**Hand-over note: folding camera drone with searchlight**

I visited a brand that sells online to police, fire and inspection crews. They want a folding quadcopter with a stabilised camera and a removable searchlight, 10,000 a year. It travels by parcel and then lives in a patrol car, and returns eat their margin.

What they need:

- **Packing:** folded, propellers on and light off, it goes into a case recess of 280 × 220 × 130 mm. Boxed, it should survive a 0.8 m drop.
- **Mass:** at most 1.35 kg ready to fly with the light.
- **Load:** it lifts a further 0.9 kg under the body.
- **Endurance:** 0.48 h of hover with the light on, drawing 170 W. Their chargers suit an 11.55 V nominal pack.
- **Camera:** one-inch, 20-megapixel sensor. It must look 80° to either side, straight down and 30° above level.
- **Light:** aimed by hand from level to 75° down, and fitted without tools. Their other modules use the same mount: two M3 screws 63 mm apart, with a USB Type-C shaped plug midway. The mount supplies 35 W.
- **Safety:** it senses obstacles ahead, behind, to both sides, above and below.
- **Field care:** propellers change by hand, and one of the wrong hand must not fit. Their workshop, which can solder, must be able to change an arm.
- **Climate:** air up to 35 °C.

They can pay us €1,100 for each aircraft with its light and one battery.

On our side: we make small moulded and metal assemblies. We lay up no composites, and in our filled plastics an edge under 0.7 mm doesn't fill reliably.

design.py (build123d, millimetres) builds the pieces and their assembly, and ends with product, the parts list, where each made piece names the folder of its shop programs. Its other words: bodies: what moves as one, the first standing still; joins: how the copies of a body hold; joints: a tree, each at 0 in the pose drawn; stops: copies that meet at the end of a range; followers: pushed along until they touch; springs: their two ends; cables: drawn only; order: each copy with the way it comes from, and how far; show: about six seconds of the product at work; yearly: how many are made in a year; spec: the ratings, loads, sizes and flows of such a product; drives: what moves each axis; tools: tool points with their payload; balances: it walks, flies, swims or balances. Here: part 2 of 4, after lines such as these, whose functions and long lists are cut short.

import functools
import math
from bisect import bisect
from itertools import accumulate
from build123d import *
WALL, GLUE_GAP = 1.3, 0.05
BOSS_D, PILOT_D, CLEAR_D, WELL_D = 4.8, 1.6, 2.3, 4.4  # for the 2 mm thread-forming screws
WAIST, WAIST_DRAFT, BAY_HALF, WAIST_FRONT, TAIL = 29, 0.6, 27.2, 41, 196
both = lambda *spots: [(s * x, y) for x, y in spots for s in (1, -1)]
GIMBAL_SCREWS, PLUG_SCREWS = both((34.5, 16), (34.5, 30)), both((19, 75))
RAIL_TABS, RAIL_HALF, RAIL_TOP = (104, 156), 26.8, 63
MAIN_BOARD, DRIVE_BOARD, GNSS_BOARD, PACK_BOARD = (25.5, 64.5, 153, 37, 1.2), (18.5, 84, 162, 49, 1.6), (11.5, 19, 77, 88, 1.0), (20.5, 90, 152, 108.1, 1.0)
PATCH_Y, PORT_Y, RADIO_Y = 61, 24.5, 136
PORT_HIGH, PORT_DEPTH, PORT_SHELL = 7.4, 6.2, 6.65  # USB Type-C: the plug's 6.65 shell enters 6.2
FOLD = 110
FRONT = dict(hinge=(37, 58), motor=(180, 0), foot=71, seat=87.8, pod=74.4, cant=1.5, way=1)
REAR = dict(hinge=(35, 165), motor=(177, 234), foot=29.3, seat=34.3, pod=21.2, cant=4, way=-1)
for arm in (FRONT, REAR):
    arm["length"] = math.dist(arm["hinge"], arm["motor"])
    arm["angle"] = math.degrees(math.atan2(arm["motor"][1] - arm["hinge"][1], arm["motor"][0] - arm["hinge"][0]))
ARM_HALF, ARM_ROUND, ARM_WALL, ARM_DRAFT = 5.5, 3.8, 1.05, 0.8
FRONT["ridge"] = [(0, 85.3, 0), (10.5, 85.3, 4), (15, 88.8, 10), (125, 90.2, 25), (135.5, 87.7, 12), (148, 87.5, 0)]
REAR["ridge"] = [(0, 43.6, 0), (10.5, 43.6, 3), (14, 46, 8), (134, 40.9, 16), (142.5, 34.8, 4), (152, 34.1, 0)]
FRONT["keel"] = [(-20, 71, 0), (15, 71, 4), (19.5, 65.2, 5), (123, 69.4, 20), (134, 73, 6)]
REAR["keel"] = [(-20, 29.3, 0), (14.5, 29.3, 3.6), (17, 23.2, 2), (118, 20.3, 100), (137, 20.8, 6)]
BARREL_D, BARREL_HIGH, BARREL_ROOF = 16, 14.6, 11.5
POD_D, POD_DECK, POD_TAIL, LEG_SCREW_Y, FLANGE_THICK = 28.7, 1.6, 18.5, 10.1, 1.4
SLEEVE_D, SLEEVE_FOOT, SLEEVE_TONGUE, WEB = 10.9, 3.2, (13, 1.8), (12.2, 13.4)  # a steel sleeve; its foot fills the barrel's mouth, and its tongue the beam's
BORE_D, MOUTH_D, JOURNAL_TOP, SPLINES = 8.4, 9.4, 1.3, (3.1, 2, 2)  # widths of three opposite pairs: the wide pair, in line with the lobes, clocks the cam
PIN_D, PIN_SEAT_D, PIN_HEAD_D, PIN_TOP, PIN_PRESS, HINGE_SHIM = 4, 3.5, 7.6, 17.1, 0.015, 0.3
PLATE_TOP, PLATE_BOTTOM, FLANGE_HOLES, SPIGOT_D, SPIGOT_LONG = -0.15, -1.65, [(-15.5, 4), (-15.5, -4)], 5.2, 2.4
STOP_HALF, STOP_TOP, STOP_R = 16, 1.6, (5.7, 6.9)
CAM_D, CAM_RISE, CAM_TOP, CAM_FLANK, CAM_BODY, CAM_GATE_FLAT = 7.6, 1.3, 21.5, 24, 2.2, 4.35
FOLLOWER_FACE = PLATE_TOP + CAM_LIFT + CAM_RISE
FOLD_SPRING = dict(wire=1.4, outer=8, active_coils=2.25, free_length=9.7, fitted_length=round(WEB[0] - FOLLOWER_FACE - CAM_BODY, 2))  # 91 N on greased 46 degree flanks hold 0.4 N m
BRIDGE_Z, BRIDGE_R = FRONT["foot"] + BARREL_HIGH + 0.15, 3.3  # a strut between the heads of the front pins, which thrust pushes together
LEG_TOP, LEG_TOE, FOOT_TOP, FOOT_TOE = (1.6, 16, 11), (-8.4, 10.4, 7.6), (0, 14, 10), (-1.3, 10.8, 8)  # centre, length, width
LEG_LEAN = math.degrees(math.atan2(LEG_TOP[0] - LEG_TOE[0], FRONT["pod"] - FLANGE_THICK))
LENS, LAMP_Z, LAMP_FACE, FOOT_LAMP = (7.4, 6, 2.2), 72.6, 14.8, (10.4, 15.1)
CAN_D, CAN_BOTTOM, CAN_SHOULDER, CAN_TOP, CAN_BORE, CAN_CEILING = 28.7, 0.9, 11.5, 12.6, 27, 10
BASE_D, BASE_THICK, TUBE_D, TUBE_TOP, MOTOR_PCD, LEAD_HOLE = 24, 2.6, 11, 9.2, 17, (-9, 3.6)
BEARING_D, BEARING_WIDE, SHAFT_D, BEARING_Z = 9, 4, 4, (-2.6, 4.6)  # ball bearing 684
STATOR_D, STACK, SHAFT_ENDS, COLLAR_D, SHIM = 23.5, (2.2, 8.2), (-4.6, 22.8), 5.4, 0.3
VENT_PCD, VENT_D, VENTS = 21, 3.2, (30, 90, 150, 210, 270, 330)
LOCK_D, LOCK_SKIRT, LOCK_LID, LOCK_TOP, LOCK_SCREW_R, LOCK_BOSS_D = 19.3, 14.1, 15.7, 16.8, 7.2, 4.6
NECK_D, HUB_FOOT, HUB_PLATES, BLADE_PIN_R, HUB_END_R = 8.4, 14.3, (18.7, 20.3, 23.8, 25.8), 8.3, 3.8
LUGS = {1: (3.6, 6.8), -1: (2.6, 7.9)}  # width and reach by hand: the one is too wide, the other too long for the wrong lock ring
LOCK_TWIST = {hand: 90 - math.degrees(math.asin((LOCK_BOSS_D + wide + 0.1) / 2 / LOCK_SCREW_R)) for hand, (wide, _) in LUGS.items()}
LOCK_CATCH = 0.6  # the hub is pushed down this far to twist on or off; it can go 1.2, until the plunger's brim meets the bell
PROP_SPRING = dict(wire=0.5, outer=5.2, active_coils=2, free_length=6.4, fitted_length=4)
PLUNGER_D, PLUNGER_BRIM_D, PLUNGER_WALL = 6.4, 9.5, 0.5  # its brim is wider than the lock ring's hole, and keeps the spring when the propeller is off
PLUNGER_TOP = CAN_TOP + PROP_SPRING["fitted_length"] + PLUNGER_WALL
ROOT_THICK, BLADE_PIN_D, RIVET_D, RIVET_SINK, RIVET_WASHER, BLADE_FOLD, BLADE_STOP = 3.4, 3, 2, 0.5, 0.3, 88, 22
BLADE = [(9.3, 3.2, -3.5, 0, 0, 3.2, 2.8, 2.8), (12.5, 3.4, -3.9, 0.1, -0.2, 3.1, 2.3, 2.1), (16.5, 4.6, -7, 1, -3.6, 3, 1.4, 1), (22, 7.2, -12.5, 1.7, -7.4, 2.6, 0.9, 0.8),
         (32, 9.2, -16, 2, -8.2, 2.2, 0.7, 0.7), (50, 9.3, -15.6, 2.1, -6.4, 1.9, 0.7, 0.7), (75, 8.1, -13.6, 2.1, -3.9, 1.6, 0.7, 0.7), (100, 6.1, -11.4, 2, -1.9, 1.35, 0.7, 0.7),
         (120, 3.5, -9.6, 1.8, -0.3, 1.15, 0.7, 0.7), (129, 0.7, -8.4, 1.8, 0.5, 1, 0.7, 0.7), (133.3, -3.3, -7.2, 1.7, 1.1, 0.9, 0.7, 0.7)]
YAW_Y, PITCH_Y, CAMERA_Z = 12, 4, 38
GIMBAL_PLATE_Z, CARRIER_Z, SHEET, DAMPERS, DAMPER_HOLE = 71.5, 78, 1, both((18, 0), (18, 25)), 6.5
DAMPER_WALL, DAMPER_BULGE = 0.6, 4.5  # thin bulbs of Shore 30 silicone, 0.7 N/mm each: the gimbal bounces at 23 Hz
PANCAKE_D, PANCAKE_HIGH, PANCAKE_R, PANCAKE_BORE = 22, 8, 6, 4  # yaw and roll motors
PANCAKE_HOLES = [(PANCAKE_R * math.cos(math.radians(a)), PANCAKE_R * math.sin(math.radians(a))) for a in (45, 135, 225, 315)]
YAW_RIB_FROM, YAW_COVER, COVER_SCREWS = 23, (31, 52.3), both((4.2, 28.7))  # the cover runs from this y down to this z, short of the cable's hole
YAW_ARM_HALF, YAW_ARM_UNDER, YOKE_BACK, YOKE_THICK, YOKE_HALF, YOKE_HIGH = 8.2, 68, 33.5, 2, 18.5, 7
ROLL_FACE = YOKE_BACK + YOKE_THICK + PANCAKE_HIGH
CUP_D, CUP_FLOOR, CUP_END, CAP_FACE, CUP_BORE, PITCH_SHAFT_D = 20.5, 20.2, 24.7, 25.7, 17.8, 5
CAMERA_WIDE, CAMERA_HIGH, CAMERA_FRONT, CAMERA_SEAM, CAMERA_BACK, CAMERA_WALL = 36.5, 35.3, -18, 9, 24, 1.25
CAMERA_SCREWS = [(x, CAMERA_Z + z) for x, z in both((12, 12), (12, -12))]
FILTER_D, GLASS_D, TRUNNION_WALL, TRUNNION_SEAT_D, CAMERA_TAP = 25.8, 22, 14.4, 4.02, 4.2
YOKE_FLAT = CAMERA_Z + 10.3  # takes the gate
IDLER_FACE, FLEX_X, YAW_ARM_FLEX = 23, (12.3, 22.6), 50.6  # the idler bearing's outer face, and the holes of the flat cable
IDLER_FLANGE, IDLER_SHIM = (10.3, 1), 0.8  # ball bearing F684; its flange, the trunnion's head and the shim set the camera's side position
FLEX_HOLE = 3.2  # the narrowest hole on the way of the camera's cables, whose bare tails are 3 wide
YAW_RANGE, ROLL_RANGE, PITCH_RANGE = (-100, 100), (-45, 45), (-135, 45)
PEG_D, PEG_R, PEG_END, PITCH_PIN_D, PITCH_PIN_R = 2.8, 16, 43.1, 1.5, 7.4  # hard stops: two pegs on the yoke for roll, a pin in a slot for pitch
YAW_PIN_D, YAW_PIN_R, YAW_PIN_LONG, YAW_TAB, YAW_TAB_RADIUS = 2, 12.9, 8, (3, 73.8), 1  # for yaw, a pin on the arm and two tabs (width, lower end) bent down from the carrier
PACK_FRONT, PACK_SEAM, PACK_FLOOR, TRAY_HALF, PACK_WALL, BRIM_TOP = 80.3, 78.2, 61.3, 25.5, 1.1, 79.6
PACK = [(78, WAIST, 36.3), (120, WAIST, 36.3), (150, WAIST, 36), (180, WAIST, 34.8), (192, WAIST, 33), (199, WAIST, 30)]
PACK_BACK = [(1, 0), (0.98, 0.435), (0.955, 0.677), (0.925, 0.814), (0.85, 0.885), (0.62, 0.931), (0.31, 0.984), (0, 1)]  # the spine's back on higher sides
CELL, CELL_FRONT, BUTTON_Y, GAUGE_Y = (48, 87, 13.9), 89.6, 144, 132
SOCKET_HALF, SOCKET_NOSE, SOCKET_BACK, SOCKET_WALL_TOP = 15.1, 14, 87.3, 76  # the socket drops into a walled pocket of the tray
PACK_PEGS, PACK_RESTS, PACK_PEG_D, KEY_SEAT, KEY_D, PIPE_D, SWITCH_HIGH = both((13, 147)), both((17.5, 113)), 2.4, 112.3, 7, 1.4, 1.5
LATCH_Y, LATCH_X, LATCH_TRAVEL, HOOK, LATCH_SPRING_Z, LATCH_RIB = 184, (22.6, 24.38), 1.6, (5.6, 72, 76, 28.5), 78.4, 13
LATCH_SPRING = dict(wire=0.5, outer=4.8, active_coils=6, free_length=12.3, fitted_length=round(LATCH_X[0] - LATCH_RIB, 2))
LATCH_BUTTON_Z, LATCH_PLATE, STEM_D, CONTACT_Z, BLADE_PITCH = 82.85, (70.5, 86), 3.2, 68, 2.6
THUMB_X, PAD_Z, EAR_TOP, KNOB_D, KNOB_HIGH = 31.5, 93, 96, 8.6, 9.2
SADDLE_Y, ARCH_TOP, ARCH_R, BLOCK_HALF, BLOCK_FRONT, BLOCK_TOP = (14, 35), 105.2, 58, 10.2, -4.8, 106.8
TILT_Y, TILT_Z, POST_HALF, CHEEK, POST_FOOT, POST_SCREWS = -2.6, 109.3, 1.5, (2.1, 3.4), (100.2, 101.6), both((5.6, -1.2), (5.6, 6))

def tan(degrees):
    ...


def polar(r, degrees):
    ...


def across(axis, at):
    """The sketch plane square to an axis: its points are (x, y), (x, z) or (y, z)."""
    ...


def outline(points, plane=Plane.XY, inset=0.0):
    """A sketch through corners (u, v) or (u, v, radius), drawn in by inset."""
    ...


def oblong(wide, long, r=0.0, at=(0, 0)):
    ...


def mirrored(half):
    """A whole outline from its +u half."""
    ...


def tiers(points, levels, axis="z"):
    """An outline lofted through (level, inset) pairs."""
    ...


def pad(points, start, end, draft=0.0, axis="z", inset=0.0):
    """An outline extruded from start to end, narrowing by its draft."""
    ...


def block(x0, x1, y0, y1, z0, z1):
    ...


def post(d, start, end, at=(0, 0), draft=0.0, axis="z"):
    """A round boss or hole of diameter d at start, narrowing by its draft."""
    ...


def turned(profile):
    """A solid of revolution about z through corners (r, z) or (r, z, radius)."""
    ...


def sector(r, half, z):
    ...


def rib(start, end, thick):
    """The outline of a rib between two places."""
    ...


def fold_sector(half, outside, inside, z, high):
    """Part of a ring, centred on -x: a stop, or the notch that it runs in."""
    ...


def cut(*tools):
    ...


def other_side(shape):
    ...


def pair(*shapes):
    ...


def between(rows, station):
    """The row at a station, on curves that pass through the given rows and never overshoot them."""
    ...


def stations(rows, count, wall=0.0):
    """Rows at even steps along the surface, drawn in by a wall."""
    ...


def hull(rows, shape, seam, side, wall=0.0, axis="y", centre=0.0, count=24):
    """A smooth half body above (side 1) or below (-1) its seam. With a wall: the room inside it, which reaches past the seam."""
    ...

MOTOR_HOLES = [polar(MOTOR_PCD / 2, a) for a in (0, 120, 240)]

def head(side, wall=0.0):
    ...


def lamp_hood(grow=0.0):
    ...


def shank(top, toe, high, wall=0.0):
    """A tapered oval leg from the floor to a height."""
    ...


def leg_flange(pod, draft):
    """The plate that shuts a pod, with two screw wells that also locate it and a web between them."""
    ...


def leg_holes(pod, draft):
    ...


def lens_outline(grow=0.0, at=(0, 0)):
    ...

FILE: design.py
def leg_lamp_pocket():
    return pad(lens_outline(GLUE_GAP, (0, LAMP_Z)), LAMP_FACE - 1.2, LAMP_FACE + 1, -LEG_LEAN - 1, "x") + pad(lens_outline(-0.5, (0, LAMP_Z)), LAMP_FACE - 1.2, LAMP_FACE - 3.4, LEG_LEAN + 1, "x")


def leg_wire_hole():
    return Pos(12, 0, LAMP_Z - 1.6) * Rot(0, LEG_LEAN, 0) * post(1.6, 1, -5, axis="x")


def make_front_leg():
    pod = FRONT["pod"]
    under = pod - FLANGE_THICK
    side_view = pad([(1.5, pod), (2.6, 66), (LAMP_FACE + 1, 66), (LAMP_FACE + 1, 80), (10.6, 80), (9.7, pod)], -8, 8, axis="y")
    with BuildPart() as leg:
        add([leg_flange(pod, LEG_LEAN + 1), shank(LEG_TOP, LEG_TOE, under), pad(lamp_hood(), LAMP_FACE, 1, 1, "x") & side_view])
        cut(shank(LEG_TOP, LEG_TOE, under, 1.2), leg_lamp_pocket(), *leg_holes(pod, LEG_LEAN + 1), leg_wire_hole())
    return leg.part


def make_rear_foot():
    pod = REAR["pod"]
    under, (x, floor) = pod - FLANGE_THICK, FOOT_LAMP
    with BuildPart() as foot:
        add([leg_flange(pod, 2), shank(FOOT_TOP, FOOT_TOE, under), post(POD_D, under, floor, draft=2) & pad([(3.5, -4.4), (15, -11), (15, 11), (3.5, 4.4)], under, floor, 2)])
        cut(shank(FOOT_TOP, FOOT_TOE, under, 1.2), *leg_holes(pod, 2), pad(lens_outline(GLUE_GAP, (x, 0)), floor - 1, floor + LENS[2]),
            pad(lens_outline(-0.8, (x, 0)), floor, floor + 4), pad(oblong(5, 11, 2, (x - 0.2, 0)), floor + 3.4, pod + 1, -1))
    return foot.part


def make_lamp_lens():
    with BuildPart() as lens:
        extrude(outline(lens_outline()), LENS[2])
        fillet(lens.edges().group_by(Axis.Z)[-1], 0.9)
    return lens.part


# ---------------------------------------------------------------- fold cartridge
def cam_lobes(face, way, outside=CAM_D):
    """Two lobes with helical flanks on an annular face."""
    lobe = Solid.make_loft([sector(9, CAM_TOP + CAM_FLANK, face), sector(9, CAM_TOP, face + way * CAM_RISE)], ruled=True)
    lobe &= post(outside, face - 2, face + 2) - post(PIN_D + 0.5, face - 3, face + 3)
    return [lobe, Rot(0, 0, 180) * lobe]


def make_cam_flange(stock=0.0):
    nose = MOUTH_D / 2 + 0.1
    with BuildPart() as flange:
        extrude(outline([(nose, -nose, nose - 0.05), (nose, nose, nose - 0.05), (-3, nose, 3), (-7.4, 3, 3), (-11.3, 2.8, 1.5), (-13.6, 6.4, 2), (-17.9, 6.4, 2.3),
                         (-17.9, -6.4, 2.3), (-13.6, -6.4, 2), (-11.3, -2.8, 1.5), (-7.4, -3, 3), (-3, -nose, 3)], across("z", PLATE_BOTTOM)), PLATE_TOP - PLATE_BOTTOM)
        add(turned([(CAM_D / 2 + 0.1, PLATE_TOP), (CAM_JOURNAL_D / 2, PLATE_TOP), (CAM_JOURNAL_D / 2, JOURNAL_TOP - 0.15), (CAM_JOURNAL_D / 2 - 0.15, JOURNAL_TOP), (CAM_D / 2 + 0.1, JOURNAL_TOP)]))
        add(cam_lobes(PLATE_TOP, 1, CAM_D + 0.6))
        add(turned([(0, SPIGOT_END), (SPIGOT_D / 2 - 0.3, SPIGOT_END), (SPIGOT_D / 2, SPIGOT_END + 0.3), (SPIGOT_D / 2, PLATE_BOTTOM), (0, PLATE_BOTTOM)]))
        add(fold_sector(STOP_HALF, *STOP_R[::-1], PLATE_TOP, STOP_TOP - PLATE_TOP))  # fold stop
        cut(post(PIN_SEAT_D - 2 * stock, SPIGOT_END, 3), *(post(CLEAR_D, -3, 1, p) for p in FLANGE_HOLES))
    return flange.part


def splined(root_d, tip_d, play=0.0):
    with BuildSketch(mode=Mode.PRIVATE) as section:
        for k, wide in enumerate(SPLINES):
            Rectangle(tip_d + 1, wide - play, rotation=180 * k / len(SPLINES))
        Circle(tip_d / 2, mode=Mode.INTERSECT)
        Circle(root_d / 2)
    return section.face()


def make_hinge_sleeve(stock=0.0):
    (reach, thick), mouth = SLEEVE_TONGUE, BARREL_D - 2 * ARM_WALL + 0.22
    with BuildPart() as sleeve:
        add([post(SLEEVE_D, 0, WEB[1], draft=0.6), post(mouth - 2 * GLUE_GAP, 0, SLEEVE_FOOT, draft=ARM_DRAFT),
             pad(oblong(reach, 2 * (ARM_HALF - ARM_WALL - GLUE_GAP - 0.02), 0.6, (reach / 2, 0)), 0, thick, ARM_DRAFT)])
        cut(post(MOUTH_D - 2 * stock, 0, JOURNAL_TOP + 0.15), post(BORE_D, JOURNAL_TOP, WEB[0], draft=0.5), post(PIN_D - 2 * stock, 0, WEB[1]))
        extrude(Pos(0, 0, JOURNAL_TOP) * splined(BORE_D - 1, MOUTH_D - 0.2), FOLLOWER_FACE + CAM_BODY + CAM_RISE - JOURNAL_TOP, mode=Mode.SUBTRACT)
        cut(fold_sector(FOLD / 2 + STOP_HALF, 10, STOP_R[0] - 0.2, -1, STOP_TOP + 1.2))  # the ends of this notch meet the fold stop
    return sleeve.part


def make_sliding_cam():
    with BuildPart() as cam:
        extrude(Pos(0, 0, FOLLOWER_FACE) * splined(BORE_D - 0.2, CAM_TIP_D, 0.12), CAM_BODY)
        cut(post(PIN_D + 0.12, 0, WEB[0]), block(CAM_GATE_FLAT, CAM_TIP_D, -2, 2, 0, WEB[0]))
        add(cam_lobes(FOLLOWER_FACE, -1))
    return cam.part


# The journal stays as hardened; at either end of the fold the detent presses the sleeve against the stop, which takes up its play.
CAM_JOURNAL_D, CAM_TIP_D, SPIGOT_END, PIN_HEAD = MOUTH_D - 0.1, MOUTH_D - 0.3, PLATE_BOTTOM - SPIGOT_LONG, (WEB[1] + HINGE_SHIM, BRIDGE_Z - FRONT["foot"])
HINGE_PIN = [(0, SPIGOT_END + 0.1), (PIN_SEAT_D / 2 - 0.3, SPIGOT_END + 0.1), ((PIN_SEAT_D + PIN_PRESS) / 2, SPIGOT_END + 0.6), ((PIN_SEAT_D + PIN_PRESS) / 2, PLATE_TOP), (PIN_D / 2 - 0.015, PLATE_TOP),
             (PIN_D / 2 - 0.015, PIN_HEAD[0]), (PIN_HEAD_D / 2, PIN_HEAD[0]), (PIN_HEAD_D / 2, PIN_HEAD[1]), (PIN_D / 2 - 0.015, PIN_HEAD[1]), (PIN_D / 2 - 0.015, PIN_TOP - 0.3), (PIN_D / 2 - 0.3, PIN_TOP), (0, PIN_TOP)]


def revolved(profile):
    with BuildPart() as piece:
        revolve(outline(profile, Plane.XZ), Axis.Z)
    return piece.part


def ring(bore, outside, high):
    return revolved([(bore / 2, 0), (outside / 2, 0), (outside / 2, high), (bore / 2, high)])


def coil(spring):
    return ring(spring["outer"] - 2 * spring["wire"], spring["outer"], spring["fitted_length"])


def make_hinge_pin():
    return revolved(HINGE_PIN)


def make_fold_spring():
    return coil(FOLD_SPRING)


# ---------------------------------------------------------------- rotor drive
BEARING_TOP, JOURNAL_R, BEARING_SEAT_D = BEARING_Z[1] + BEARING_WIDE, SHAFT_D / 2 - 0.005, BEARING_D - 0.01  # g5 and N7: the shaft slides through the inner rings, so that no press passes the balls
BELL_SEAT_R, GUIDE_R = SHAFT_D / 2 + 0.003, SHAFT_D / 2 - 0.015  # pressed in the bell; above it the shaft centres the propeller
MOTOR_BASE = [(BEARING_D / 2 + 0.3, -BASE_THICK), (BASE_D / 2 - 0.3, -BASE_THICK), (BASE_D / 2, -BASE_THICK + 0.3), (BASE_D / 2, 0), (6.3, 0), (6.3, STACK[0]), (TUBE_D / 2 - 0.02, STACK[0]), (TUBE_D / 2 - 0.02, TUBE_TOP),
              (3.75, TUBE_TOP), (3.75, BEARING_TOP), (BEARING_SEAT_D / 2, BEARING_TOP), (BEARING_SEAT_D / 2, -BASE_THICK + 0.3)]
MOTOR_BELL = [(CAN_BORE / 2, CAN_BOTTOM), (CAN_D / 2, CAN_BOTTOM), (CAN_D / 2, CAN_SHOULDER - 0.3), (CAN_D / 2 - 0.5, CAN_SHOULDER + 0.2), (12.3, CAN_TOP), (SHAFT_D / 2 - 0.01, CAN_TOP), (SHAFT_D / 2 - 0.01, CAN_CEILING), (CAN_BORE / 2, CAN_CEILING)]
CLIP_Z = BEARING_Z[0] - SHIM - 0.62
MOTOR_SHAFT = [(0, SHAFT_ENDS[0]), (1.7, SHAFT_ENDS[0]), (JOURNAL_R, SHAFT_ENDS[0] + 0.3), (JOURNAL_R, CLIP_Z - 0.02), (1.6, CLIP_Z - 0.02), (1.6, CLIP_Z + 0.63), (JOURNAL_R, CLIP_Z + 0.63), (JOURNAL_R, BEARING_TOP), (COLLAR_D / 2, BEARING_TOP),
               (COLLAR_D / 2, CAN_CEILING), (BELL_SEAT_R, CAN_CEILING), (BELL_SEAT_R, CAN_TOP), (GUIDE_R, CAN_TOP), (GUIDE_R, SHAFT_ENDS[1] - 0.5), (1.6, SHAFT_ENDS[1]), (0, SHAFT_ENDS[1])]


def make_motor_base():
    with BuildPart() as base:
        revolve(outline(MOTOR_BASE, Plane.XZ), Axis.Z)
        with Locations(*MOTOR_HOLES):
            Hole(1)  # M2
        with Locations((LEAD_HOLE[0], 0)):
            Hole(LEAD_HOLE[1] / 2)
    return base.part


def make_motor_bell():
    with BuildPart() as bell:
        revolve(outline(MOTOR_BELL, Plane.XZ), Axis.Z)
        with Locations(*((*polar(VENT_PCD / 2, a), CAN_TOP) for a in VENTS)):
            Hole(VENT_D / 2)
        with Locations(*((x, y, CAN_TOP) for x, y in both((LOCK_SCREW_R, 0)))):
            Hole(0.8)  # M1.6
    return bell.part


SPACER = (7.4, BEARING_D - 0.08, BEARING_Z[1] - BEARING_Z[0] - BEARING_WIDE)
INNER_SPACER = (SHAFT_D + 0.1, 5.5, SPACER[2])


def make_bearing_spacer():
    return ring(*SPACER)


def make_inner_spacer():
    return ring(*INNER_SPACER)


def make_motor_shaft():
    return revolved(MOTOR_SHAFT)

def make_stator():
    with BuildPart() as stator:
        with BuildSketch(across("z", STACK[0])):
            Circle(STATOR_D / 2)
            Circle(STATOR_D / 2 - 0.8, mode=Mode.SUBTRACT)
            with PolarLocations(STATOR_D / 2, 12, 15):
                Rectangle(3, 1.4, mode=Mode.SUBTRACT)
            Circle(6.6)
            with PolarLocations(8.7, 12):
                Rectangle(5.2, 1.6)
            Circle(TUBE_D / 2, mode=Mode.SUBTRACT)
        extrude(amount=STACK[1] - STACK[0])
    return stator.part


def make_winding():
    with BuildPart() as winding:
        coil_ = pad(oblong(3.5, STACK[1] - STACK[0] + 2.4, 1.4, (0, sum(STACK) / 2)), 6.9, 10.8, axis="x") - block(6, 12, -0.8, 0.8, *STACK)
        add([*(Rot(0, 0, 30 * k) * coil_ for k in range(12)), post(19, 1, 1.6) - post(17, 0, 2)])
    return winding.part


def make_magnet_ring():
    with BuildPart() as magnets:
        with BuildSketch(across("z", 2)):
            Circle(CAN_BORE / 2 - 0.03)
            Circle(STATOR_D / 2 + 0.25, mode=Mode.SUBTRACT)
            with PolarLocations(STATOR_D / 2 + 0.3, 14):
                Rectangle(1.6, 1.2, mode=Mode.SUBTRACT)
        extrude(amount=6.6)
    return magnets.part


def lock_ring(hand):
    (wide, reach), screws, lug = LUGS[hand], both((LOCK_SCREW_R, 0)), 90 - LOCK_TWIST[hand]
    apex, slot = (wide / 2 + 0.25) / math.cos(math.radians(lug)), wide + 0.4
    catch = pad([(0, apex), (hand * 10, apex + 10 * tan(lug)), (hand * 10, 12), (0, 12)], LOCK_LID, LOCK_LID - LOCK_CATCH) & post(17.4, 0, 20) - post(NECK_D + 0.3, 0, 20)
    fence = pad(oblong(1.2, 3.4, 0, (-hand * (slot / 2 + 0.7), 6.5)), LOCK_LID, CAN_TOP + 0.4) & post(17.8, 0, 20)
    with BuildPart() as lock:
        revolve(outline([(NECK_D / 2 + 0.15, LOCK_LID), (8.6, LOCK_LID), (8.65, LOCK_SKIRT), (LOCK_D / 2, LOCK_SKIRT), (LOCK_D / 2 - 0.05, LOCK_TOP, 0.4), (NECK_D / 2 + 0.15, LOCK_TOP)], Plane.XZ), Axis.Z)
        add([post(LOCK_BOSS_D, LOCK_LID, CAN_TOP, p) for p in screws])  # the bosses drive the lugs; the catches brake them, and the fences bar the wrong twist
        add([Rot(0, 0, a) * feature for feature in (catch, fence) for a in (0, 180)])
        cut(pad(oblong(slot, 2 * reach + 0.5, 0.4), LOCK_LID - 1, LOCK_TOP + 1), *(post(1.8, CAN_TOP - 1, LOCK_TOP, p) for p in screws), *(post(3.4, LOCK_LID - 0.3, LOCK_TOP + 1, p) for p in screws))
    return lock.part


def make_lock_ring_ccw():
    return lock_ring(1)


def make_lock_ring_cw():
    return lock_ring(-1)


HUB_PLAN = mirrored([(BLADE_PIN_R + HUB_END_R, -HUB_END_R, HUB_END_R - 0.3), (BLADE_PIN_R + HUB_END_R, HUB_END_R, HUB_END_R - 0.3)])
HUB_POST_D, HUB_SPIGOT, HUB_KEY, BLADE_PINS, RIVET_HOLE = 7.3, (5.8, 0.3), (7, 1.6), both((BLADE_PIN_R, 0)), 3.1  # the rivets' holes are drilled, so that no weld line lies behind them


def lug_outline(hand):
    return oblong(LUGS[hand][0], 2 * LUGS[hand][1], 0.5)


def propeller_hub(hand, drilled=True):
    low, top, cap, crown = HUB_PLATES
    with BuildPart() as hub:
        extrude(outline(HUB_PLAN, across("z", low)), top - low)
        add([post(NECK_D, low, HUB_FOOT, draft=0.6), post(HUB_POST_D, top, cap, draft=1), post(HUB_SPIGOT[0], cap, cap + HUB_SPIGOT[1]), pad(oblong(*HUB_KEY), cap, cap + HUB_SPIGOT[1]), pad(lug_outline(hand), HUB_FOOT, LOCK_LID)])
        add([Rot(0, 0, a) * Pos(BLADE_PIN_R, 0, 0) * fold_sector(BLADE_STOP, 3.7, 2.7, top, 0.9) for a in (0, 180)])  # blade stops
        roof = PLUNGER_TOP + 0.15  # the hub's foot stands on the plunger's brim
        cut(post(PLUNGER_D + 0.2, HUB_FOOT - 1, roof), post(SHAFT_D if drilled else SHAFT_D - 0.3, HUB_FOOT, crown), post(SHAFT_D + 0.6, roof, roof + 0.5, draft=45))
        if drilled:
            cut(*(post(RIVET_HOLE, low - 1, cap, p) for p in BLADE_PINS))
    return hub.part


def make_propeller_hub_ccw():
    return propeller_hub(1)


def make_propeller_hub_cw():
    return propeller_hub(-1)


def make_hub_cap(drilled=True):
    """The tie between the rivets: 86 N, half a blade's pull at 7,500 rpm, on 13 mm2 in its middle."""
    _, _, low, top = HUB_PLATES
    with BuildPart() as cap:
        extrude(outline(HUB_PLAN, across("z", low)), top - low)
        fillet(cap.edges().group_by(Axis.Z)[-1], 0.4)
        roof = low + HUB_SPIGOT[1] + 0.05
        cut(post(HUB_SPIGOT[0] + 0.1, low - 1, roof), pad(oblong(*HUB_KEY), low - 1, roof, inset=-0.05), *(post(4.9, top - RIVET_SINK, top + 1, p) for p in BLADE_PINS))
        if drilled:
            cut(*(post(RIVET_HOLE, low - 1, top, p) for p in BLADE_PINS))
    return cap.part


# A shoulder rivet: its tail is set on a washer that lies on the shoulder, so the blade stays free. It bears 170 N on both plates at 18 MPa.
RIVET_TAIL, RIVET_HEAD_R, RIVET_SET = HUB_PLATES[0] - RIVET_WASHER, 2.3, (1.6, 0.4)
BLADE_RIVET = [(RIVET_D / 2, RIVET_TAIL), (RIVET_D / 2, HUB_PLATES[0]), (BLADE_PIN_D / 2, HUB_PLATES[0]), (BLADE_PIN_D / 2, HUB_PLATES[3] - RIVET_SINK),
               (RIVET_HEAD_R, HUB_PLATES[3] - RIVET_SINK), (RIVET_HEAD_R, HUB_PLATES[3]), (RIVET_HEAD_R - 0.4, HUB_PLATES[3] + 0.2), (0, HUB_PLATES[3] + 0.2)]


def make_blade_rivet():
    r, high = RIVET_SET
    return revolved([(0, RIVET_TAIL - high), (r, RIVET_TAIL - high), (r, RIVET_TAIL), *BLADE_RIVET])


PLUNGER_BRIM = HUB_FOOT


def make_plunger():
    r, under = PLUNGER_D / 2, PLUNGER_BRIM - PLUNGER_WALL
    return revolved([(r - PLUNGER_WALL, under), (PLUNGER_BRIM_D / 2, under), (PLUNGER_BRIM_D / 2, PLUNGER_BRIM), (r, PLUNGER_BRIM), (r - 0.04, PLUNGER_TOP, 0.3),
                     (SHAFT_D / 2 + 0.08, PLUNGER_TOP), (SHAFT_D / 2 + 0.08, PLUNGER_TOP - PLUNGER_WALL), (r - PLUNGER_WALL - 0.04, PLUNGER_TOP - PLUNGER_WALL)])


def make_propeller_spring():
    return coil(PROP_SPRING)


def camber_line(row, lift=0.0):
    """Points from the leading to the trailing edge of a blade row, on its mean line (lift 0), back (1) or face (-1)."""
    r, lead, trail, lead_z, trail_z, thick, nose, tail = row
    camber = 0.045 * (lead - trail) * min((r - BLADE[0][0]) / 15, 1)
    shape = ((0, 0), (0.08, 0.6), (0.28, 1), (0.55, 0.85), (0.8, 0.45), (1, 0))
    return [Vector(r - BLADE_PIN_R, lead + (trail - lead) * t, lead_z + (trail_z - lead_z) * t + 4 * camber * t * (1 - t) + lift * (thick * full + (nose if t < 0.3 else tail) * (1 - full)) / 2) for t, full in shape]


BLADE_KNOTS, BLADE_NOSE = [0, 0.1, 0.3, 0.55, 0.8, 1], 0.25


def blade_rows():
    root, *rest = stations(BLADE, 40)
    return [root, *(between(BLADE, root[0] + (rest[0][0] - root[0]) * k / 3) for k in (1, 2)), *rest]


def make_blade_ccw():
    sections = []
    for row in blade_rows():
        back, face = camber_line(row, 1), camber_line(row, -1)
        nose = Edge.make_spline([face[0], camber_line(row)[0] + Vector(0, BLADE_NOSE, 0), back[0]], parameters=[0, 0.5, 1])
        sections.append(Wire([Edge.make_spline(back, parameters=BLADE_KNOTS), Edge.make_line(back[-1], face[-1]), Edge.make_spline(face[::-1], parameters=[1 - t for t in BLADE_KNOTS[::-1]]), nose]))
    with BuildPart() as blade:
        add(Solid.make_loft(sections))
        Cylinder(HUB_END_R, ROOT_THICK)
        Hole(BLADE_PIN_D / 2 + 0.04)
        cut(fold_sector(BLADE_FOLD + BLADE_STOP, HUB_END_R + 0.3, 2.5, -ROOT_THICK / 2 - 1, 1.95))
    return blade.part


def make_blade_cw():
    return make_blade_ccw().mirror(Plane.XZ)


# ---------------------------------------------------------------- gimbal
AT_YAW_MOTOR = Pos(0, YAW_Y, CARRIER_Z - PANCAKE_HIGH)
AT_ROLL_MOTOR = Pos(0, YOKE_BACK + YOKE_THICK, CAMERA_Z) * Rot(-90, 0, 0)
AT_PITCH = [Pos(0, PITCH_Y, CAMERA_Z) * Rot(0, s * 90, 0) for s in (1, -1)]
YAW_HOLES = [(x, YAW_Y + y) for x, y in PANCAKE_HOLES]
ROLL_HOLES = [(x, CAMERA_Z + z) for x, z in PANCAKE_HOLES]
GIMBAL_PLATE = mirrored([(23, -5.5, 4), (23, 12.3, 2), (38, 12.3, 3), (38, 33.7, 3)])
YAW_PIN = (0, YAW_Y + YAW_PIN_R)
GIMBAL_PLATE_HOLES = [((0, YAW_Y), mirrored([(9.5, YAW_Y - 12.6, 4), (15.4, YAW_Y - 6.5, 4), (15.4, YAW_Y + 6.4, 14), (6.4, YAW_Y + 15.4, 14)])), *((p, DAMPER_HOLE) for p in DAMPERS), *((p, CLEAR_D) for p in GIMBAL_SCREWS)]
# At either end of the yaw the pin meets the rear edge of a tab.
YAW_TAB_X, YAW_TAB_REAR = polar(YAW_PIN_R, 90 - YAW_RANGE[1])[0], YAW_Y + polar(YAW_PIN_R, 90 - YAW_RANGE[1])[1] - YAW_PIN_D / 2
YAW_TAB_ROOT, YAW_TAB_FRONT = YAW_TAB_X - SHEET / 2 - YAW_TAB_RADIUS, YAW_TAB_REAR - YAW_TAB[0]


def carrier_outline(tab_end=YAW_TAB_ROOT):
    relief = YAW_TAB_ROOT - 1
    return mirrored([(0, 1.5, 10), (23, -7, 4), (23, YAW_TAB_FRONT - 1.2, 3), (relief, YAW_TAB_FRONT - 1.2, 0.5), (relief, YAW_TAB_FRONT, 0.5), (tab_end, YAW_TAB_FRONT), (tab_end, YAW_TAB_REAR),
                     (relief, YAW_TAB_REAR, 0.5), (relief, YAW_Y + 1, 2), (23, 20, 3), (23, 32, 4), (0, 23.5, 10)])


CARRIER_HOLES = [((0, YAW_Y), PANCAKE_BORE), *((p, DAMPER_HOLE) for p in DAMPERS), *((p, 1.8) for p in YAW_HOLES)]


def flat_piece(corners, holes, underside, thick):
    """holes: (place, diameter or outline)."""
    with BuildPart() as plate:
        with BuildSketch(across("z", underside)):
            add(outline(corners))
            for at, size in holes:
                if isinstance(size, list):
                    add(outline(size), mode=Mode.SUBTRACT)
                else:
                    with Locations(tuple(at)):
                        Circle(size / 2, mode=Mode.SUBTRACT)
        extrude(amount=thick)
    return plate.part


def make_gimbal_plate():
    return flat_piece(GIMBAL_PLATE, GIMBAL_PLATE_HOLES, GIMBAL_PLATE_Z, SHEET)


def make_gimbal_carrier():
    inner, outer, top = YAW_TAB_X - SHEET / 2, YAW_TAB_X + SHEET / 2, CARRIER_Z + SHEET
    tab = [(YAW_TAB_ROOT - 0.3, CARRIER_Z), (inner, CARRIER_Z, YAW_TAB_RADIUS), (inner, YAW_TAB[1]), (outer, YAW_TAB[1]), (outer, top, YAW_TAB_RADIUS + SHEET), (YAW_TAB_ROOT - 0.3, top)]
    with BuildPart() as carrier:
        add(flat_piece(carrier_outline(), CARRIER_HOLES, CARRIER_Z, SHEET))
        add(pair(pad(tab, YAW_TAB_FRONT, YAW_TAB_REAR, axis="y")))
    return carrier.part


def make_damper():
    neck, top, wall = DAMPER_HOLE / 2, CARRIER_Z - GIMBAL_PLATE_Z + SHEET, DAMPER_WALL
    flip = lambda half: [(r, top - z) for r, z in reversed(half)]
    head = [(neck - wall, SHEET + 0.4), (neck - wall, -0.9), (neck + 0.1, -0.9), (neck + 0.7, -0.3), (neck + 0.7, 0), (neck, 0), (neck, SHEET), (neck + 0.6, SHEET), (neck + 0.6, SHEET + 0.5), (neck + 0.2, SHEET + 0.7)]
    with BuildPart() as damper:
        with BuildSketch(Plane.XZ):
            with BuildLine():
                Polyline(*head)
                ThreePointArc(head[-1], (DAMPER_BULGE, top / 2), flip(head)[0])
                Polyline(*flip(head))
                ThreePointArc(flip(head)[-1], (DAMPER_BULGE - wall, top / 2), head[0])
            make_face()
        revolve(axis=Axis.Z)
    return damper.part


YAW_ARM = [(YAW_Y, YAW_ARM_UNDER + 2), (37, YAW_ARM_UNDER + 2), (ROLL_FACE + 2, 54), (ROLL_FACE + 2, CAMERA_Z)]  # its outer face, in (y, z)


def rib_way(start=YAW_RIB_FROM, end=CAMERA_Z + PANCAKE_D / 2 + 0.8):
    (_, top), knee, elbow, (back, _) = YAW_ARM
    with BuildLine(Plane.YZ, mode=Mode.PRIVATE) as line:
        FilletPolyline((start, top), knee, elbow, (back, end), radius=6)
    return line.wire()


def down_ribs(section, start=YAW_RIB_FROM):
    """A section (x, depth under the yaw arm's outer face) where the ribs begin."""
    return outline([(x, YAW_ARM[0][1] - deep) for x, deep in section], across("y", start))


def make_yaw_arm_cover(drilled=True):  # it goes on last, over the flat cables that have been laid in the open channel
    outside, inside = mirrored([(6.3, 2), (4.8, 5.2)]), mirrored([(5.15, 2), (4.15, 4.2)])
    section, way, (x, y) = down_ribs([*outside, *inside[::-1]], YAW_COVER[0]), rib_way(*YAW_COVER), COVER_SCREWS[0]
    with BuildPart() as cover:
        sweep(section, way)
        add(pair(pad([(x - 2, y - 2.2, 1.5), (x + 2, y - 2.2, 1.5), (x + 2, y + 2.2), (x + 1.7, YAW_COVER[0] + 1.6), (x + 1.1, YAW_COVER[0] + 1.6), (x + 1.1, YAW_COVER[0]), (x - 2, YAW_COVER[0])], YAW_ARM_UNDER, YAW_ARM_UNDER - 1, 2)))
        if drilled:
            cut(*(post(1.8, YAW_ARM_UNDER - 2, YAW_ARM_UNDER + 1, p) for p in COVER_SCREWS))
    return cover.part


def make_yaw_arm(drilled=True):
    (front, top), _, _, (back, low) = YAW_ARM
    half, lean, ribs = YAW_ARM_HALF, 0.15, rib_way()
    with BuildLine(Plane.YZ) as way:
        FilletPolyline(*YAW_ARM, radius=6)
    with BuildPart() as arm:
        sweep(outline(mirrored([(half, top), (half - lean, top - 2)]), across("y", front)), way.wire())
        for s in (1, -1):
            sweep(down_ribs([(s * x, z) for x, z in ((half - lean, 2), (half - 2 * lean, 3.6), (half - 1.6, 3.6), (half - 1.8, 2))]), ribs)
        add([Solid.make_cone(half - lean, half, 2, Plane((0, front, top - 2))), Solid.make_cone(half - lean, half, 2, Plane((0, back - 2, low), z_dir=(0, 1, 0)))])
        if drilled:
            cut(post(YAW_PIN_D - 0.02, top - 3, top + 1, YAW_PIN), *(post(1.6, top - 3, top + 1, p) for p in COVER_SCREWS))
            cut(*(post(1.8, top - 3, top + 1, p) for p in YAW_HOLES), *(post(1.8, back - 3, back + 1, p, axis="y") for p in ROLL_HOLES),
                post(PANCAKE_BORE, top - 3, top + 1, (0, front)), post(PANCAKE_BORE, back - 3, back + 1, (0, low), axis="y"), post(PANCAKE_BORE, back - 3, back + 1, (0, YAW_ARM_FLEX), axis="y"))
    return arm.part


def yoke_gap(reach=20):
    """The room between the yoke's arms."""
    return pad(mirrored([(YOKE_HALF + 45 * tan(0.6), YOKE_BACK - 45), (YOKE_HALF, YOKE_BACK, 4)]), CAMERA_Z - reach, CAMERA_Z + reach)


def pitch_slot():
    """The arc in the floor of the right cup whose ends stop the camera's pin."""
    half, wide = (PITCH_RANGE[1] - PITCH_RANGE[0]) / 2 - 0.9, PITCH_PIN_D + 0.3
    slot = fold_sector(half, PITCH_PIN_R + wide / 2, PITCH_PIN_R - wide / 2, 0, 3).fuse(*(post(wide, 0, 3, polar(PITCH_PIN_R, 180 + s * half)) for s in (1, -1)))
    return Plane((-CUP_FLOOR - 0.5, PITCH_Y, CAMERA_Z), x_dir=(0, 1, 0), z_dir=(1, 0, 0)) * (Rot(0, 0, -sum(PITCH_RANGE) / 2) * slot)


def cup_room(side):
    room = post(CUP_BORE + 0.1, side * (CUP_END + 1), side * CUP_FLOOR, (PITCH_Y, CAMERA_Z), 2, "x")
    return room if side > 0 else room - post(12, IDLER_FLANGE[1] - IDLER_FACE, -CUP_FLOOR + 1, (PITCH_Y, CAMERA_Z), -3, "x") + pitch_slot()


PEG_ANGLE = 90 - ROLL_RANGE[1] - math.degrees(math.asin((YAW_ARM_HALF + PEG_D / 2 - 0.4) / PEG_R))  # at the end of the roll a peg meets the side of the yaw arm's rib
PEGS = [(x, CAMERA_Z + z) for x, z in both(polar(PEG_R, PEG_ANGLE))]


def make_yoke(drilled=True):
    back, axis = YOKE_BACK + YOKE_THICK, (PITCH_Y, CAMERA_Z)
    with BuildPart() as yoke:
        add(pad(mirrored([(YOKE_HALF + 2.6, PITCH_Y), (YOKE_HALF + 2, back, 6)]), CAMERA_Z - 10, CAMERA_Z + 10) & pad(oblong(60, 2 * YOKE_HIGH, 0, (0, CAMERA_Z)), PITCH_Y, back + 1, 1.5, "y"))
        add([*pair(post(CUP_D, YOKE_HALF - 1, CUP_END, axis, 1, "x")), post(PANCAKE_D - 1, YOKE_BACK, back, (0, CAMERA_Z), 3, "y") & block(-20, 20, 0, 50, 0, YOKE_FLAT)])
        add([post(PEG_D, back - 1, PEG_END, p, 1.5, "y") for p in PEGS])
        cut(yoke_gap(), cup_room(1), cup_room(-1))
        if drilled:
            cut(post(PITCH_SHAFT_D + 1, 15, 25, axis, axis="x"), post(BEARING_SEAT_D, -15, -25, axis, axis="x"), post(PANCAKE_BORE, YOKE_BACK - 1, back + 1, (0, CAMERA_Z), axis="y"),
                *(post(1.8, YOKE_BACK - 1, back + 1, p, axis="y") for p in ROLL_HOLES), *(post(PANCAKE_BORE, YOKE_BACK - 1, back + 1, p, axis="y") for p in both((FLEX_X[0], CAMERA_Z))),
                *(post(FLEX_HOLE, PITCH_Y + 7.5, PITCH_Y + 12, p, axis="y") for p in both((FLEX_X[1], CAMERA_Z))))
    return yoke.part


def make_yoke_cap():
    r = CUP_D / 2 - 0.12
    return revolved([(0, CUP_END), (7.8, CUP_END), (7.8, CUP_END - 0.8), (CUP_BORE / 2 - 0.05, CUP_END - 0.8), (CUP_BORE / 2 - 0.05, CUP_END), (r, CUP_END), (r, CAP_FACE - 0.6), (r - 0.9, CAP_FACE), (0, CAP_FACE)])


TRUNNION = [(FLEX_HOLE / 2, TRUNNION_WALL + 0.2), (1.9, TRUNNION_WALL + 0.2), (JOURNAL_R, TRUNNION_WALL + 0.6), (JOURNAL_R, IDLER_FACE), (2.7, IDLER_FACE), (2.7, IDLER_FACE + 0.6), (FLEX_HOLE / 2, IDLER_FACE + 0.6)]
PITCH_PIN = (PITCH_Y - PITCH_PIN_R, CAMERA_Z)


def make_trunnion():  # it slides through bearing and shim, and is bonded in the camera: no press passes the balls
    return revolved(TRUNNION)


def make_idler_outer_ring():
    (d, thick), r = IDLER_FLANGE, BEARING_D / 2
    return revolved([(2.85, 0), (r, 0), (r, BEARING_WIDE - thick), (d / 2, BEARING_WIDE - thick), (d / 2, BEARING_WIDE), (2.85, BEARING_WIDE)])


CAMERA_OUTLINE = [(x, CAMERA_Z + z, r) for x, z, r in mirrored([(x, s * z, r) for s in (-1, 1) for x, z, r in [(11, CAMERA_HIGH / 2, 3), (15.6, 14.8, 12), (CAMERA_WIDE / 2, 10, 3)][::-s]])]


def corner_ribs(start, end, wide):
    return [Pos(0, 0, CAMERA_Z) * Rot(0, a, 0) * pad(oblong(wide + 5, wide, wide / 2 - 0.05, (math.hypot(12, 12) + 2.5, 0)), start, end, -1, "y") for a in (45, 135, 225, 315)]


def make_camera_shell(drilled=True):
    ribs = [*corner_ribs(CAMERA_SEAM + 1, CAMERA_FRONT, 3.9), *(pad(oblong(8, 8.4, 1, (s * (TRUNNION_WALL + 4.3), CAMERA_Z)), CAMERA_SEAM + 1, CAMERA_FRONT, -1, "y") for s in (1, -1))]
    with BuildPart() as shell:
        add(tiers(CAMERA_OUTLINE, [(CAMERA_SEAM, 0), (CAMERA_FRONT + 0.7, 0.3), (CAMERA_FRONT, 1)], "y"))
        cut(tiers(CAMERA_OUTLINE, [(CAMERA_SEAM + 0.5, CAMERA_WALL - 0.1), (CAMERA_FRONT + 2, CAMERA_WALL + 0.35)], "y").cut(*ribs))
        cut(post(FILTER_D + 0.1, CAMERA_FRONT, CAMERA_FRONT + 3, (0, CAMERA_Z), axis="y"), post(29.5, CAMERA_FRONT, CAMERA_FRONT + 0.9, (0, CAMERA_Z), 65, "y"))
        if drilled:
            cut(post(PITCH_SHAFT_D, 12, 20, (PITCH_Y, CAMERA_Z), axis="x"), post(TRUNNION_SEAT_D, -12, -20, (PITCH_Y, CAMERA_Z), axis="x"), post(PITCH_PIN_D - 0.02, -12, -20, PITCH_PIN, axis="x"),
                *(post(1.6, CAMERA_SEAM + 1, CAMERA_SEAM - CAMERA_TAP, p, axis="y") for p in CAMERA_SCREWS))
    return shell.part


def make_camera_back(drilled=True):
    with BuildPart() as lid:
        add(tiers(CAMERA_OUTLINE, [(CAMERA_SEAM, 0), (CAMERA_BACK - 1, 0.25), (CAMERA_BACK, 1.1)], "y"))
        cut(tiers(CAMERA_OUTLINE, [(CAMERA_SEAM - 0.5, CAMERA_WALL - 0.1), (CAMERA_BACK - 1.5, CAMERA_WALL + 0.35)], "y").cut(*corner_ribs(CAMERA_SEAM + 1, CAMERA_BACK, 6)))
        cut(*(post(3.4, CAMERA_SEAM + 2.6, CAMERA_BACK + 1, p, -1.5, "y") for p in CAMERA_SCREWS))
        if drilled:
            cut(*(post(1.8, CAMERA_SEAM, CAMERA_SEAM + 3, p, axis="y") for p in CAMERA_SCREWS))
    return lid.part


AT_FILTER = Pos(0, CAMERA_FRONT + 2.6, CAMERA_Z) * Rot(90, 0, 0)
FILTER_RING = [(GLASS_D / 2 - 0.8, 0), (FILTER_D / 2, 0), (FILTER_D / 2, 2.4), (FILTER_D / 2 - 0.4, 2.8), (GLASS_D / 2 + 0.05, 2.8), (GLASS_D / 2 + 0.05, 1.2), (GLASS_D / 2 - 0.8, 1.2)]


def make_filter_ring():
    return revolved(FILTER_RING)


def make_camera_module():
    centre, face = (0, CAMERA_Z), CAMERA_FRONT + 1.7
    with BuildPart() as module:
        add([post(20.2, face, face + 2, centre, axis="y"), post(23, face + 1.1, CAMERA_SEAM, centre, axis="y"), pad(oblong(18, 18, 1.5, centre), CAMERA_SEAM, CAMERA_BACK - 4, axis="y"),
             *(Pos(0, 0, CAMERA_Z) * Rot(0, a, 0) * pad(oblong(38, 4.4, 2), CAMERA_SEAM, CAMERA_SEAM + 1, axis="y") for a in (45, 135))])
        cut(pad(oblong(13.6, 10.6, 1.2, centre), face, face + 1, axis="y"), post(9.6, face, face + 1.8, centre, axis="y"), post(7, face + 1.8, face + 3, centre, 35, "y"),
            *(post(1.8, CAMERA_SEAM, CAMERA_SEAM + 1, p, axis="y") for p in CAMERA_SCREWS))
    return module.part


PANCAKE_TAP = 3.7


def make_pancake_rotor():
    with BuildPart() as rotor:
        revolve(outline([(PANCAKE_BORE / 2, 0), (PANCAKE_D / 2 - 0.4, 0), (PANCAKE_D / 2, 0.4), (PANCAKE_D / 2, 3.9), (3, 3.9), (3, 7), (PANCAKE_BORE / 2, 7)], Plane.XZ), Axis.Z)
        cut(*(post(1.6, 0, PANCAKE_TAP, p) for p in PANCAKE_HOLES))
    return rotor.part


def make_pancake_stator():
    with BuildPart() as stator:
        revolve(outline([(3.03, 4.1), (PANCAKE_D / 2, 4.1), (PANCAKE_D / 2, PANCAKE_HIGH - 0.4), (PANCAKE_D / 2 - 0.4, PANCAKE_HIGH), (PANCAKE_BORE / 2, PANCAKE_HIGH), (PANCAKE_BORE / 2, 7.05), (3.03, 7.05)], Plane.XZ), Axis.Z)
        cut(*(post(1.6, PANCAKE_HIGH, PANCAKE_HIGH - PANCAKE_TAP, p) for p in PANCAKE_HOLES))
    return stator.part


def make_pitch_stator():
    return revolved([(7.8, CUP_FLOOR), (8.72, CUP_FLOOR), (8.72, 23.8), (1.2, 23.8), (1.2, 23.2), (2.53, 23.2), (2.53, 22.3), (7.8, 22.3)])


def make_pitch_rotor():
    r = PITCH_SHAFT_D / 2
    return revolved([(1.2, TRUNNION_WALL + 0.2), (r - 0.3, TRUNNION_WALL + 0.2), (r - 0.015, TRUNNION_WALL + 0.7), (r - 0.015, CUP_FLOOR + 0.25), (7.6, CUP_FLOOR + 0.25), (7.6, 22.15), (r, 22.15), (r, 23.15), (1.2, 23.15)])


PACK_REAR, TRAY_Y = TAIL + 1, (PACK_FRONT + 1.25, TAIL - 0.6)
CELL_FLOOR, BRIM_REAR = PACK_FLOOR + PACK_WALL, TRAY_Y[1] + 0.3


def pack_body(wall=0.0):
    ends = pad([(PACK_FRONT, PACK_SEAM - 5), (PACK_REAR + 0.6, PACK_SEAM - 5), (PACK_REAR - 4.8, 122), (PACK_FRONT + 0.7, 122)], -40, 40, axis="x", inset=wall)
    return hull(PACK, PACK_BACK, PACK_SEAM, 1, wall, count=12) & ends


def button_notches():
    return pair(pad(mirrored([(4.85, PACK_SEAM - 1), (4.7, 86.2, 1.2)]), 26, WAIST + 1.5, axis="x").moved(Pos(0, LATCH_Y, 0)))


GAUGE_LAMPS, KEY_MAT = [(x, GAUGE_Y) for x in (-6, -2, 2, 6)], mirrored([(8.4, GAUGE_Y - 2.6, 2), (8.4, BUTTON_Y + 6.8, 6)])


def make_battery_lid():
    """Two tapered pegs find the board's holes as the lid closes, and the foam presses the board against four shoulders."""
    top, r = sum(PACK_BOARD[3:]), PACK_PEG_D / 2
    inside = [*(post(3.6, top, 117, p, -1) for p in PACK_PEGS), *(post(2, top, 117, p, -1) for p in PACK_RESTS),
              *(Pos(x, y) * turned([(0, top - 1.8), (0.5, top - 1.8), (r, top - 0.7), (r, top + 0.5), (0, top + 0.5)]) for x, y in PACK_PEGS),
              post(KEY_D + 5.6, KEY_SEAT, 117, (0, BUTTON_Y), -1) - post(KEY_D + 3.4, KEY_SEAT - 1, 118, (0, BUTTON_Y), 1), pad(oblong(15.4, 3.4, 1.6, (0, GAUGE_Y)), KEY_SEAT, 117, -1)]  # seats of the key mat
    with BuildPart() as lid:
        add(pack_body())
        cut(pack_body(PACK_WALL).cut(*inside))
        cut(*button_notches(), post(KEY_D + 0.4, 111, 117, (0, BUTTON_Y)), *(post(PIPE_D, 111, 117, p) for p in GAUGE_LAMPS))
    return lid.part


def make_key_mat():
    """Translucent. Its rim stands on the board and presses its web to the lid's seats, round the key's hole; its light pipes plug the gauge's holes."""
    web, top = KEY_SEAT - 0.6, sum(PACK_BOARD[3:])
    with BuildPart() as mat:
        extrude(outline(KEY_MAT, across("z", top)), KEY_SEAT - top)
        cut(pad(KEY_MAT, top, web, 2, inset=0.9))
        add(Pos(0, BUTTON_Y) * turned([(0, top + SWITCH_HIGH), (1.2, top + SWITCH_HIGH), (1.5, web), (KEY_D / 2, web), (KEY_D / 2 - 0.05, KEY_SEAT + 2, 0.5), (0, KEY_SEAT + 2)]))
        add([pipe for p in GAUGE_LAMPS for pipe in (post(PIPE_D + 0.05, KEY_SEAT, KEY_SEAT + 1.6, p), post(2.2, web, top + 1.1, p, 3))])
    return mat.part


def tray_body(wall=0.0):
    return pad(oblong(2 * TRAY_HALF, TRAY_Y[1] - TRAY_Y[0] - 0.4, 1.6, (0, sum(TRAY_Y) / 2)), PACK_FLOOR + wall, BRIM_TOP + 2 * wall - 0.2, -0.6, inset=wall)


def socket_notch():
    return pad(mirrored([(SOCKET_NOSE + 0.05, CELL_FLOOR + 1), (SOCKET_NOSE + 0.25, BRIM_TOP + 3)]), PACK_FRONT - 1, TRAY_Y[0] + 2, axis="y")


def hook_notches():
    return pair(pad([(LATCH_Y + y, z) for y, z in mirrored([(HOOK[0] / 2 + 0.2, HOOK[1] - 0.2), (HOOK[0] / 2 + 0.35, BRIM_TOP + 3)])], 24.45, WAIST, axis="x"))

def make_battery_tray():
    ribs = [*(pad(oblong(60, 1, 0, (0, LATCH_Y + s * 6.25)), BRIM_TOP - 0.6, PACK_FLOOR, -0.5) for s in (1, -1)),
            *pair(*(pad(rib((LATCH_RIB - 0.5, LATCH_Y + s * 3.6), (LATCH_X[0] - LATCH_TRAVEL - 0.05, LATCH_Y + s * 3.6), 1), BRIM_TOP - 0.6, PACK_FLOOR, -0.5) for s in (1, -1)))]  # they end the latch's travel
    pocket = oblong(2 * SOCKET_HALF, 2 * (SOCKET_BACK - PACK_FRONT), 0.2, (0, PACK_FRONT))
    ribs.append(pad(pocket, PACK_FLOOR, SOCKET_WALL_TOP, 0.5, inset=-1.3) - pad(pocket, PACK_FLOOR - 1, SOCKET_WALL_TOP + 1, -0.5, inset=-0.02))
    guide = pad(oblong(1.2, 12.4, 0, (LATCH_RIB - 0.63, LATCH_Y)), LATCH_SPRING_Z + 3, PACK_FLOOR + 0.5, -0.5)
    guide -= pad([(LATCH_Y + y, *z) for y, *z in mirrored([(STEM_D / 2 - 0.06, LATCH_SPRING_Z - STEM_D / 2 + 0.06, 1.5), (STEM_D / 2 + 0.04, LATCH_SPRING_Z + 4)])], 9, 15, axis="x")
    with BuildPart() as tray:
        add([tray_body(), pack_body(PACK_WALL + 0.03) & block(-40, 40, 70, BRIM_REAR, PACK_SEAM, BRIM_TOP), block(-RAIL_HALF, RAIL_HALF, TRAY_Y[0] + 4, TRAY_Y[1] - 2, PACK_FLOOR, RAIL_TOP)])
        cut(tray_body(PACK_WALL).cut(*ribs))
        add(pair(guide))
        cut(socket_notch(), *hook_notches())
    return tray.part


def make_left_latch():
    (inner, outer), (long, low, high, tip) = LATCH_X, HOOK
    with BuildPart() as latch:
        extrude(outline(oblong(11, LATCH_PLATE[1] - LATCH_PLATE[0], 0.8, (LATCH_Y, sum(LATCH_PLATE) / 2)), across("x", inner)), outer - inner)
        ramp = pad([(inner, LATCH_Y - 4), (26, LATCH_Y - 4), (tip, LATCH_Y + 0.4), (tip, LATCH_Y + 4), (inner, LATCH_Y + 4)], low - 1, high + 1)
        add([pad(oblong(long, high - low, 0.3, (LATCH_Y, (low + high) / 2)), outer, tip + 1, 0.6, "x") & ramp, tiers(oblong(9, 6.1, 1.2, (LATCH_Y, LATCH_BUTTON_Z)), [(outer, 0), (WAIST + 0.7, 0.1), (WAIST + 1.2, 0.6)], "x"),
             post(STEM_D, inner, LATCH_RIB - 1.6, (LATCH_Y, LATCH_SPRING_Z), 0.6, "x")])  # the stem runs through the spring in a guide just under the button, 15 mm from the window
        cut(pad(oblong(6.6, 3.6, 0.5, (LATCH_Y, LATCH_BUTTON_Z)), inner, WAIST - 0.2, 1, "x"))
    return latch.part


def make_right_latch():
    return other_side(make_left_latch())


def make_latch_spring():
    return coil(LATCH_SPRING)


CONTACTS = [(k - 4.5) * BLADE_PITCH for k in range(10)]


def make_battery_plug():
    face = TRAY_Y[0] - 0.4  # the pack ends its travel on the frame, not on the contacts
    with BuildPart() as plug:
        add([block(-15, 15, 72, face, CONTACT_Z - 5, CONTACT_Z + 5), pad(oblong(44, 6, 2.5, (0, PLUG_SCREWS[0][1])), CONTACT_Z - 1, CONTACT_Z + 0.5), *(block(x - 0.3, x + 0.3, face, face + 5, CONTACT_Z - 3, CONTACT_Z + 3) for x in CONTACTS)])
        cut(*(post(CLEAR_D, 60, 75, p) for p in PLUG_SCREWS))
    return plug.part


def make_battery_socket():
    face = TRAY_Y[0] - 0.1
    with BuildPart() as socket:
        add([block(-SOCKET_NOSE, SOCKET_NOSE, face, SOCKET_BACK, CELL_FLOOR + 1, PACK_SEAM - 0.1),
             pad(mirrored([(SOCKET_HALF, TRAY_Y[0] + PACK_WALL + 0.22, 0.3), (SOCKET_HALF, SOCKET_BACK, 0.3)]), CELL_FLOOR, PACK_SEAM - 0.1)])  # its shoulders bear on the tray's front wall
        cut(*(block(x - 0.32, x + 0.32, face, face + 5.5, CONTACT_Z - 3.2, CONTACT_Z + 3.2) for x in CONTACTS))
    return socket.part


def brick(wide, long, high, r=0.0):
    with BuildPart() as piece:
        extrude(outline(oblong(wide, long, r)), high)
    return piece.part


def make_cell():
    with BuildPart() as cell:
        Box(*CELL, align=(Align.CENTER, Align.MIN, Align.MIN))
        fillet(cell.edges().filter_by(Axis.Y), 2)
    return cell.part


# Soft foam under the whole board, which has no lead through it. Squeezed from 5.5 to 4, it takes up the cells' scatter and gives them 3 mm to swell.
PACK_PAD, PACK_PAD_THICK = oblong(2 * PACK_BOARD[0] + 1, PACK_BOARD[2] - PACK_BOARD[1], 2, (0, (PACK_BOARD[1] + PACK_BOARD[2]) / 2 + 0.5)), 5.5
PACK_PAD_HOLES = [(p, 4) for p in PACK_PEGS]


def make_pack_pad():
    return flat_piece(PACK_PAD, PACK_PAD_HOLES, PACK_BOARD[3] - PACK_PAD_THICK, PACK_PAD_THICK)


SOCKET_PAD = oblong(28, 12, 1)


def make_socket_pad():
    return flat_piece(SOCKET_PAD, [], 0, 1)


def make_power_button():
    with BuildPart() as button:
        extrude(outline(oblong(5.2, 5.2, 0.8)), 0.8)
        add(post(2, 0.8, SWITCH_HIGH))
    return button.part


# ---------------------------------------------------------------- spotlight
PLUG_Z, PLUG_HIGH = sum(GNSS_BOARD[3:]) + PORT_HIGH - PORT_DEPTH + PORT_SHELL, 5.2


def saddle_body(wall=0.0):
    front, rear = SADDLE_Y
    plan = mirrored([(12, front - 1, 12), (THUMB_X + 1, PORT_Y - 5, 1.5), (THUMB_X + 1, PORT_Y + 5, 1.5), (12, rear + 0.8, 12)])
    arch = pad(plan, 87, 110, 5, inset=wall) & post(2 * (ARCH_R - wall), 0, 50, (0, ARCH_TOP - ARCH_R), axis="y")
    tower = oblong(2 * BLOCK_HALF, 20 - BLOCK_FRONT, 1.6, (0, (20 + BLOCK_FRONT) / 2))
    return arch + tiers(tower, [(87, wall - 0.13), (BLOCK_TOP - wall - 0.7, wall + 0.07), (BLOCK_TOP - wall, wall + 0.6)])


def post_slot():
    return pad(mirrored([(POST_HALF + 0.4, POST_FOOT[1] + 0.3), (POST_HALF + 0.5, BLOCK_TOP + 1)]), BLOCK_FRONT - 1, 3.4, axis="y")


def make_saddle():
    inside = [*(post(4, POST_FOOT[1], 110, p, -1) for p in POST_SCREWS), pad(oblong(14.4, 9, 1.5, (0, PORT_Y)), PLUG_Z + 1.2, 110, -1),
              *(pad(rib((math.copysign(POST_HALF + 0.7, x), y + 0.8), (math.copysign(BLOCK_HALF, x), y + 0.8), 1.1), POST_FOOT[1], 110, -1) for x, y in POST_SCREWS)]  # the front ribs stand under the fork's heels
    with BuildPart() as saddle:
        add([saddle_body(), *(Pos(x, y) * turned([(0, 86), (4.6, 86), (4.45, EAR_TOP - 1.4), (3.5, EAR_TOP), (0, EAR_TOP)]) for x, y in both((THUMB_X, PORT_Y)))])
        cut(saddle_body(1.2).cut(*inside, *(post(10, 80, 110, p, -1) for p in both((THUMB_X, PORT_Y)))), *(post(KNOB_D + 0.6, EAR_TOP, 106, p, -1) for p in both((THUMB_X, PORT_Y))))
        cut(Pos(0, 0, 0.15) * head(1))
        cut(post_slot(), *(post(1.35, POST_FOOT[1] - 1, BLOCK_TOP - 1, p) for p in POST_SCREWS), pad(oblong(12.2, 6.8, 0.8, (0, PORT_Y)), PLUG_Z + 0.2, PLUG_Z + PLUG_HIGH, 0.6),
            pad(oblong(3.2, 4, 0, (0, PORT_Y - 4.5)), PLUG_Z + 0.2, PLUG_Z + PLUG_HIGH, 0.6),
            *(post(7.3, PAD_Z, 85, p, -1) for p in both((THUMB_X, PORT_Y))), *(post(3.3, 85, 100, p) for p in both((THUMB_X, PORT_Y))))
    return saddle.part
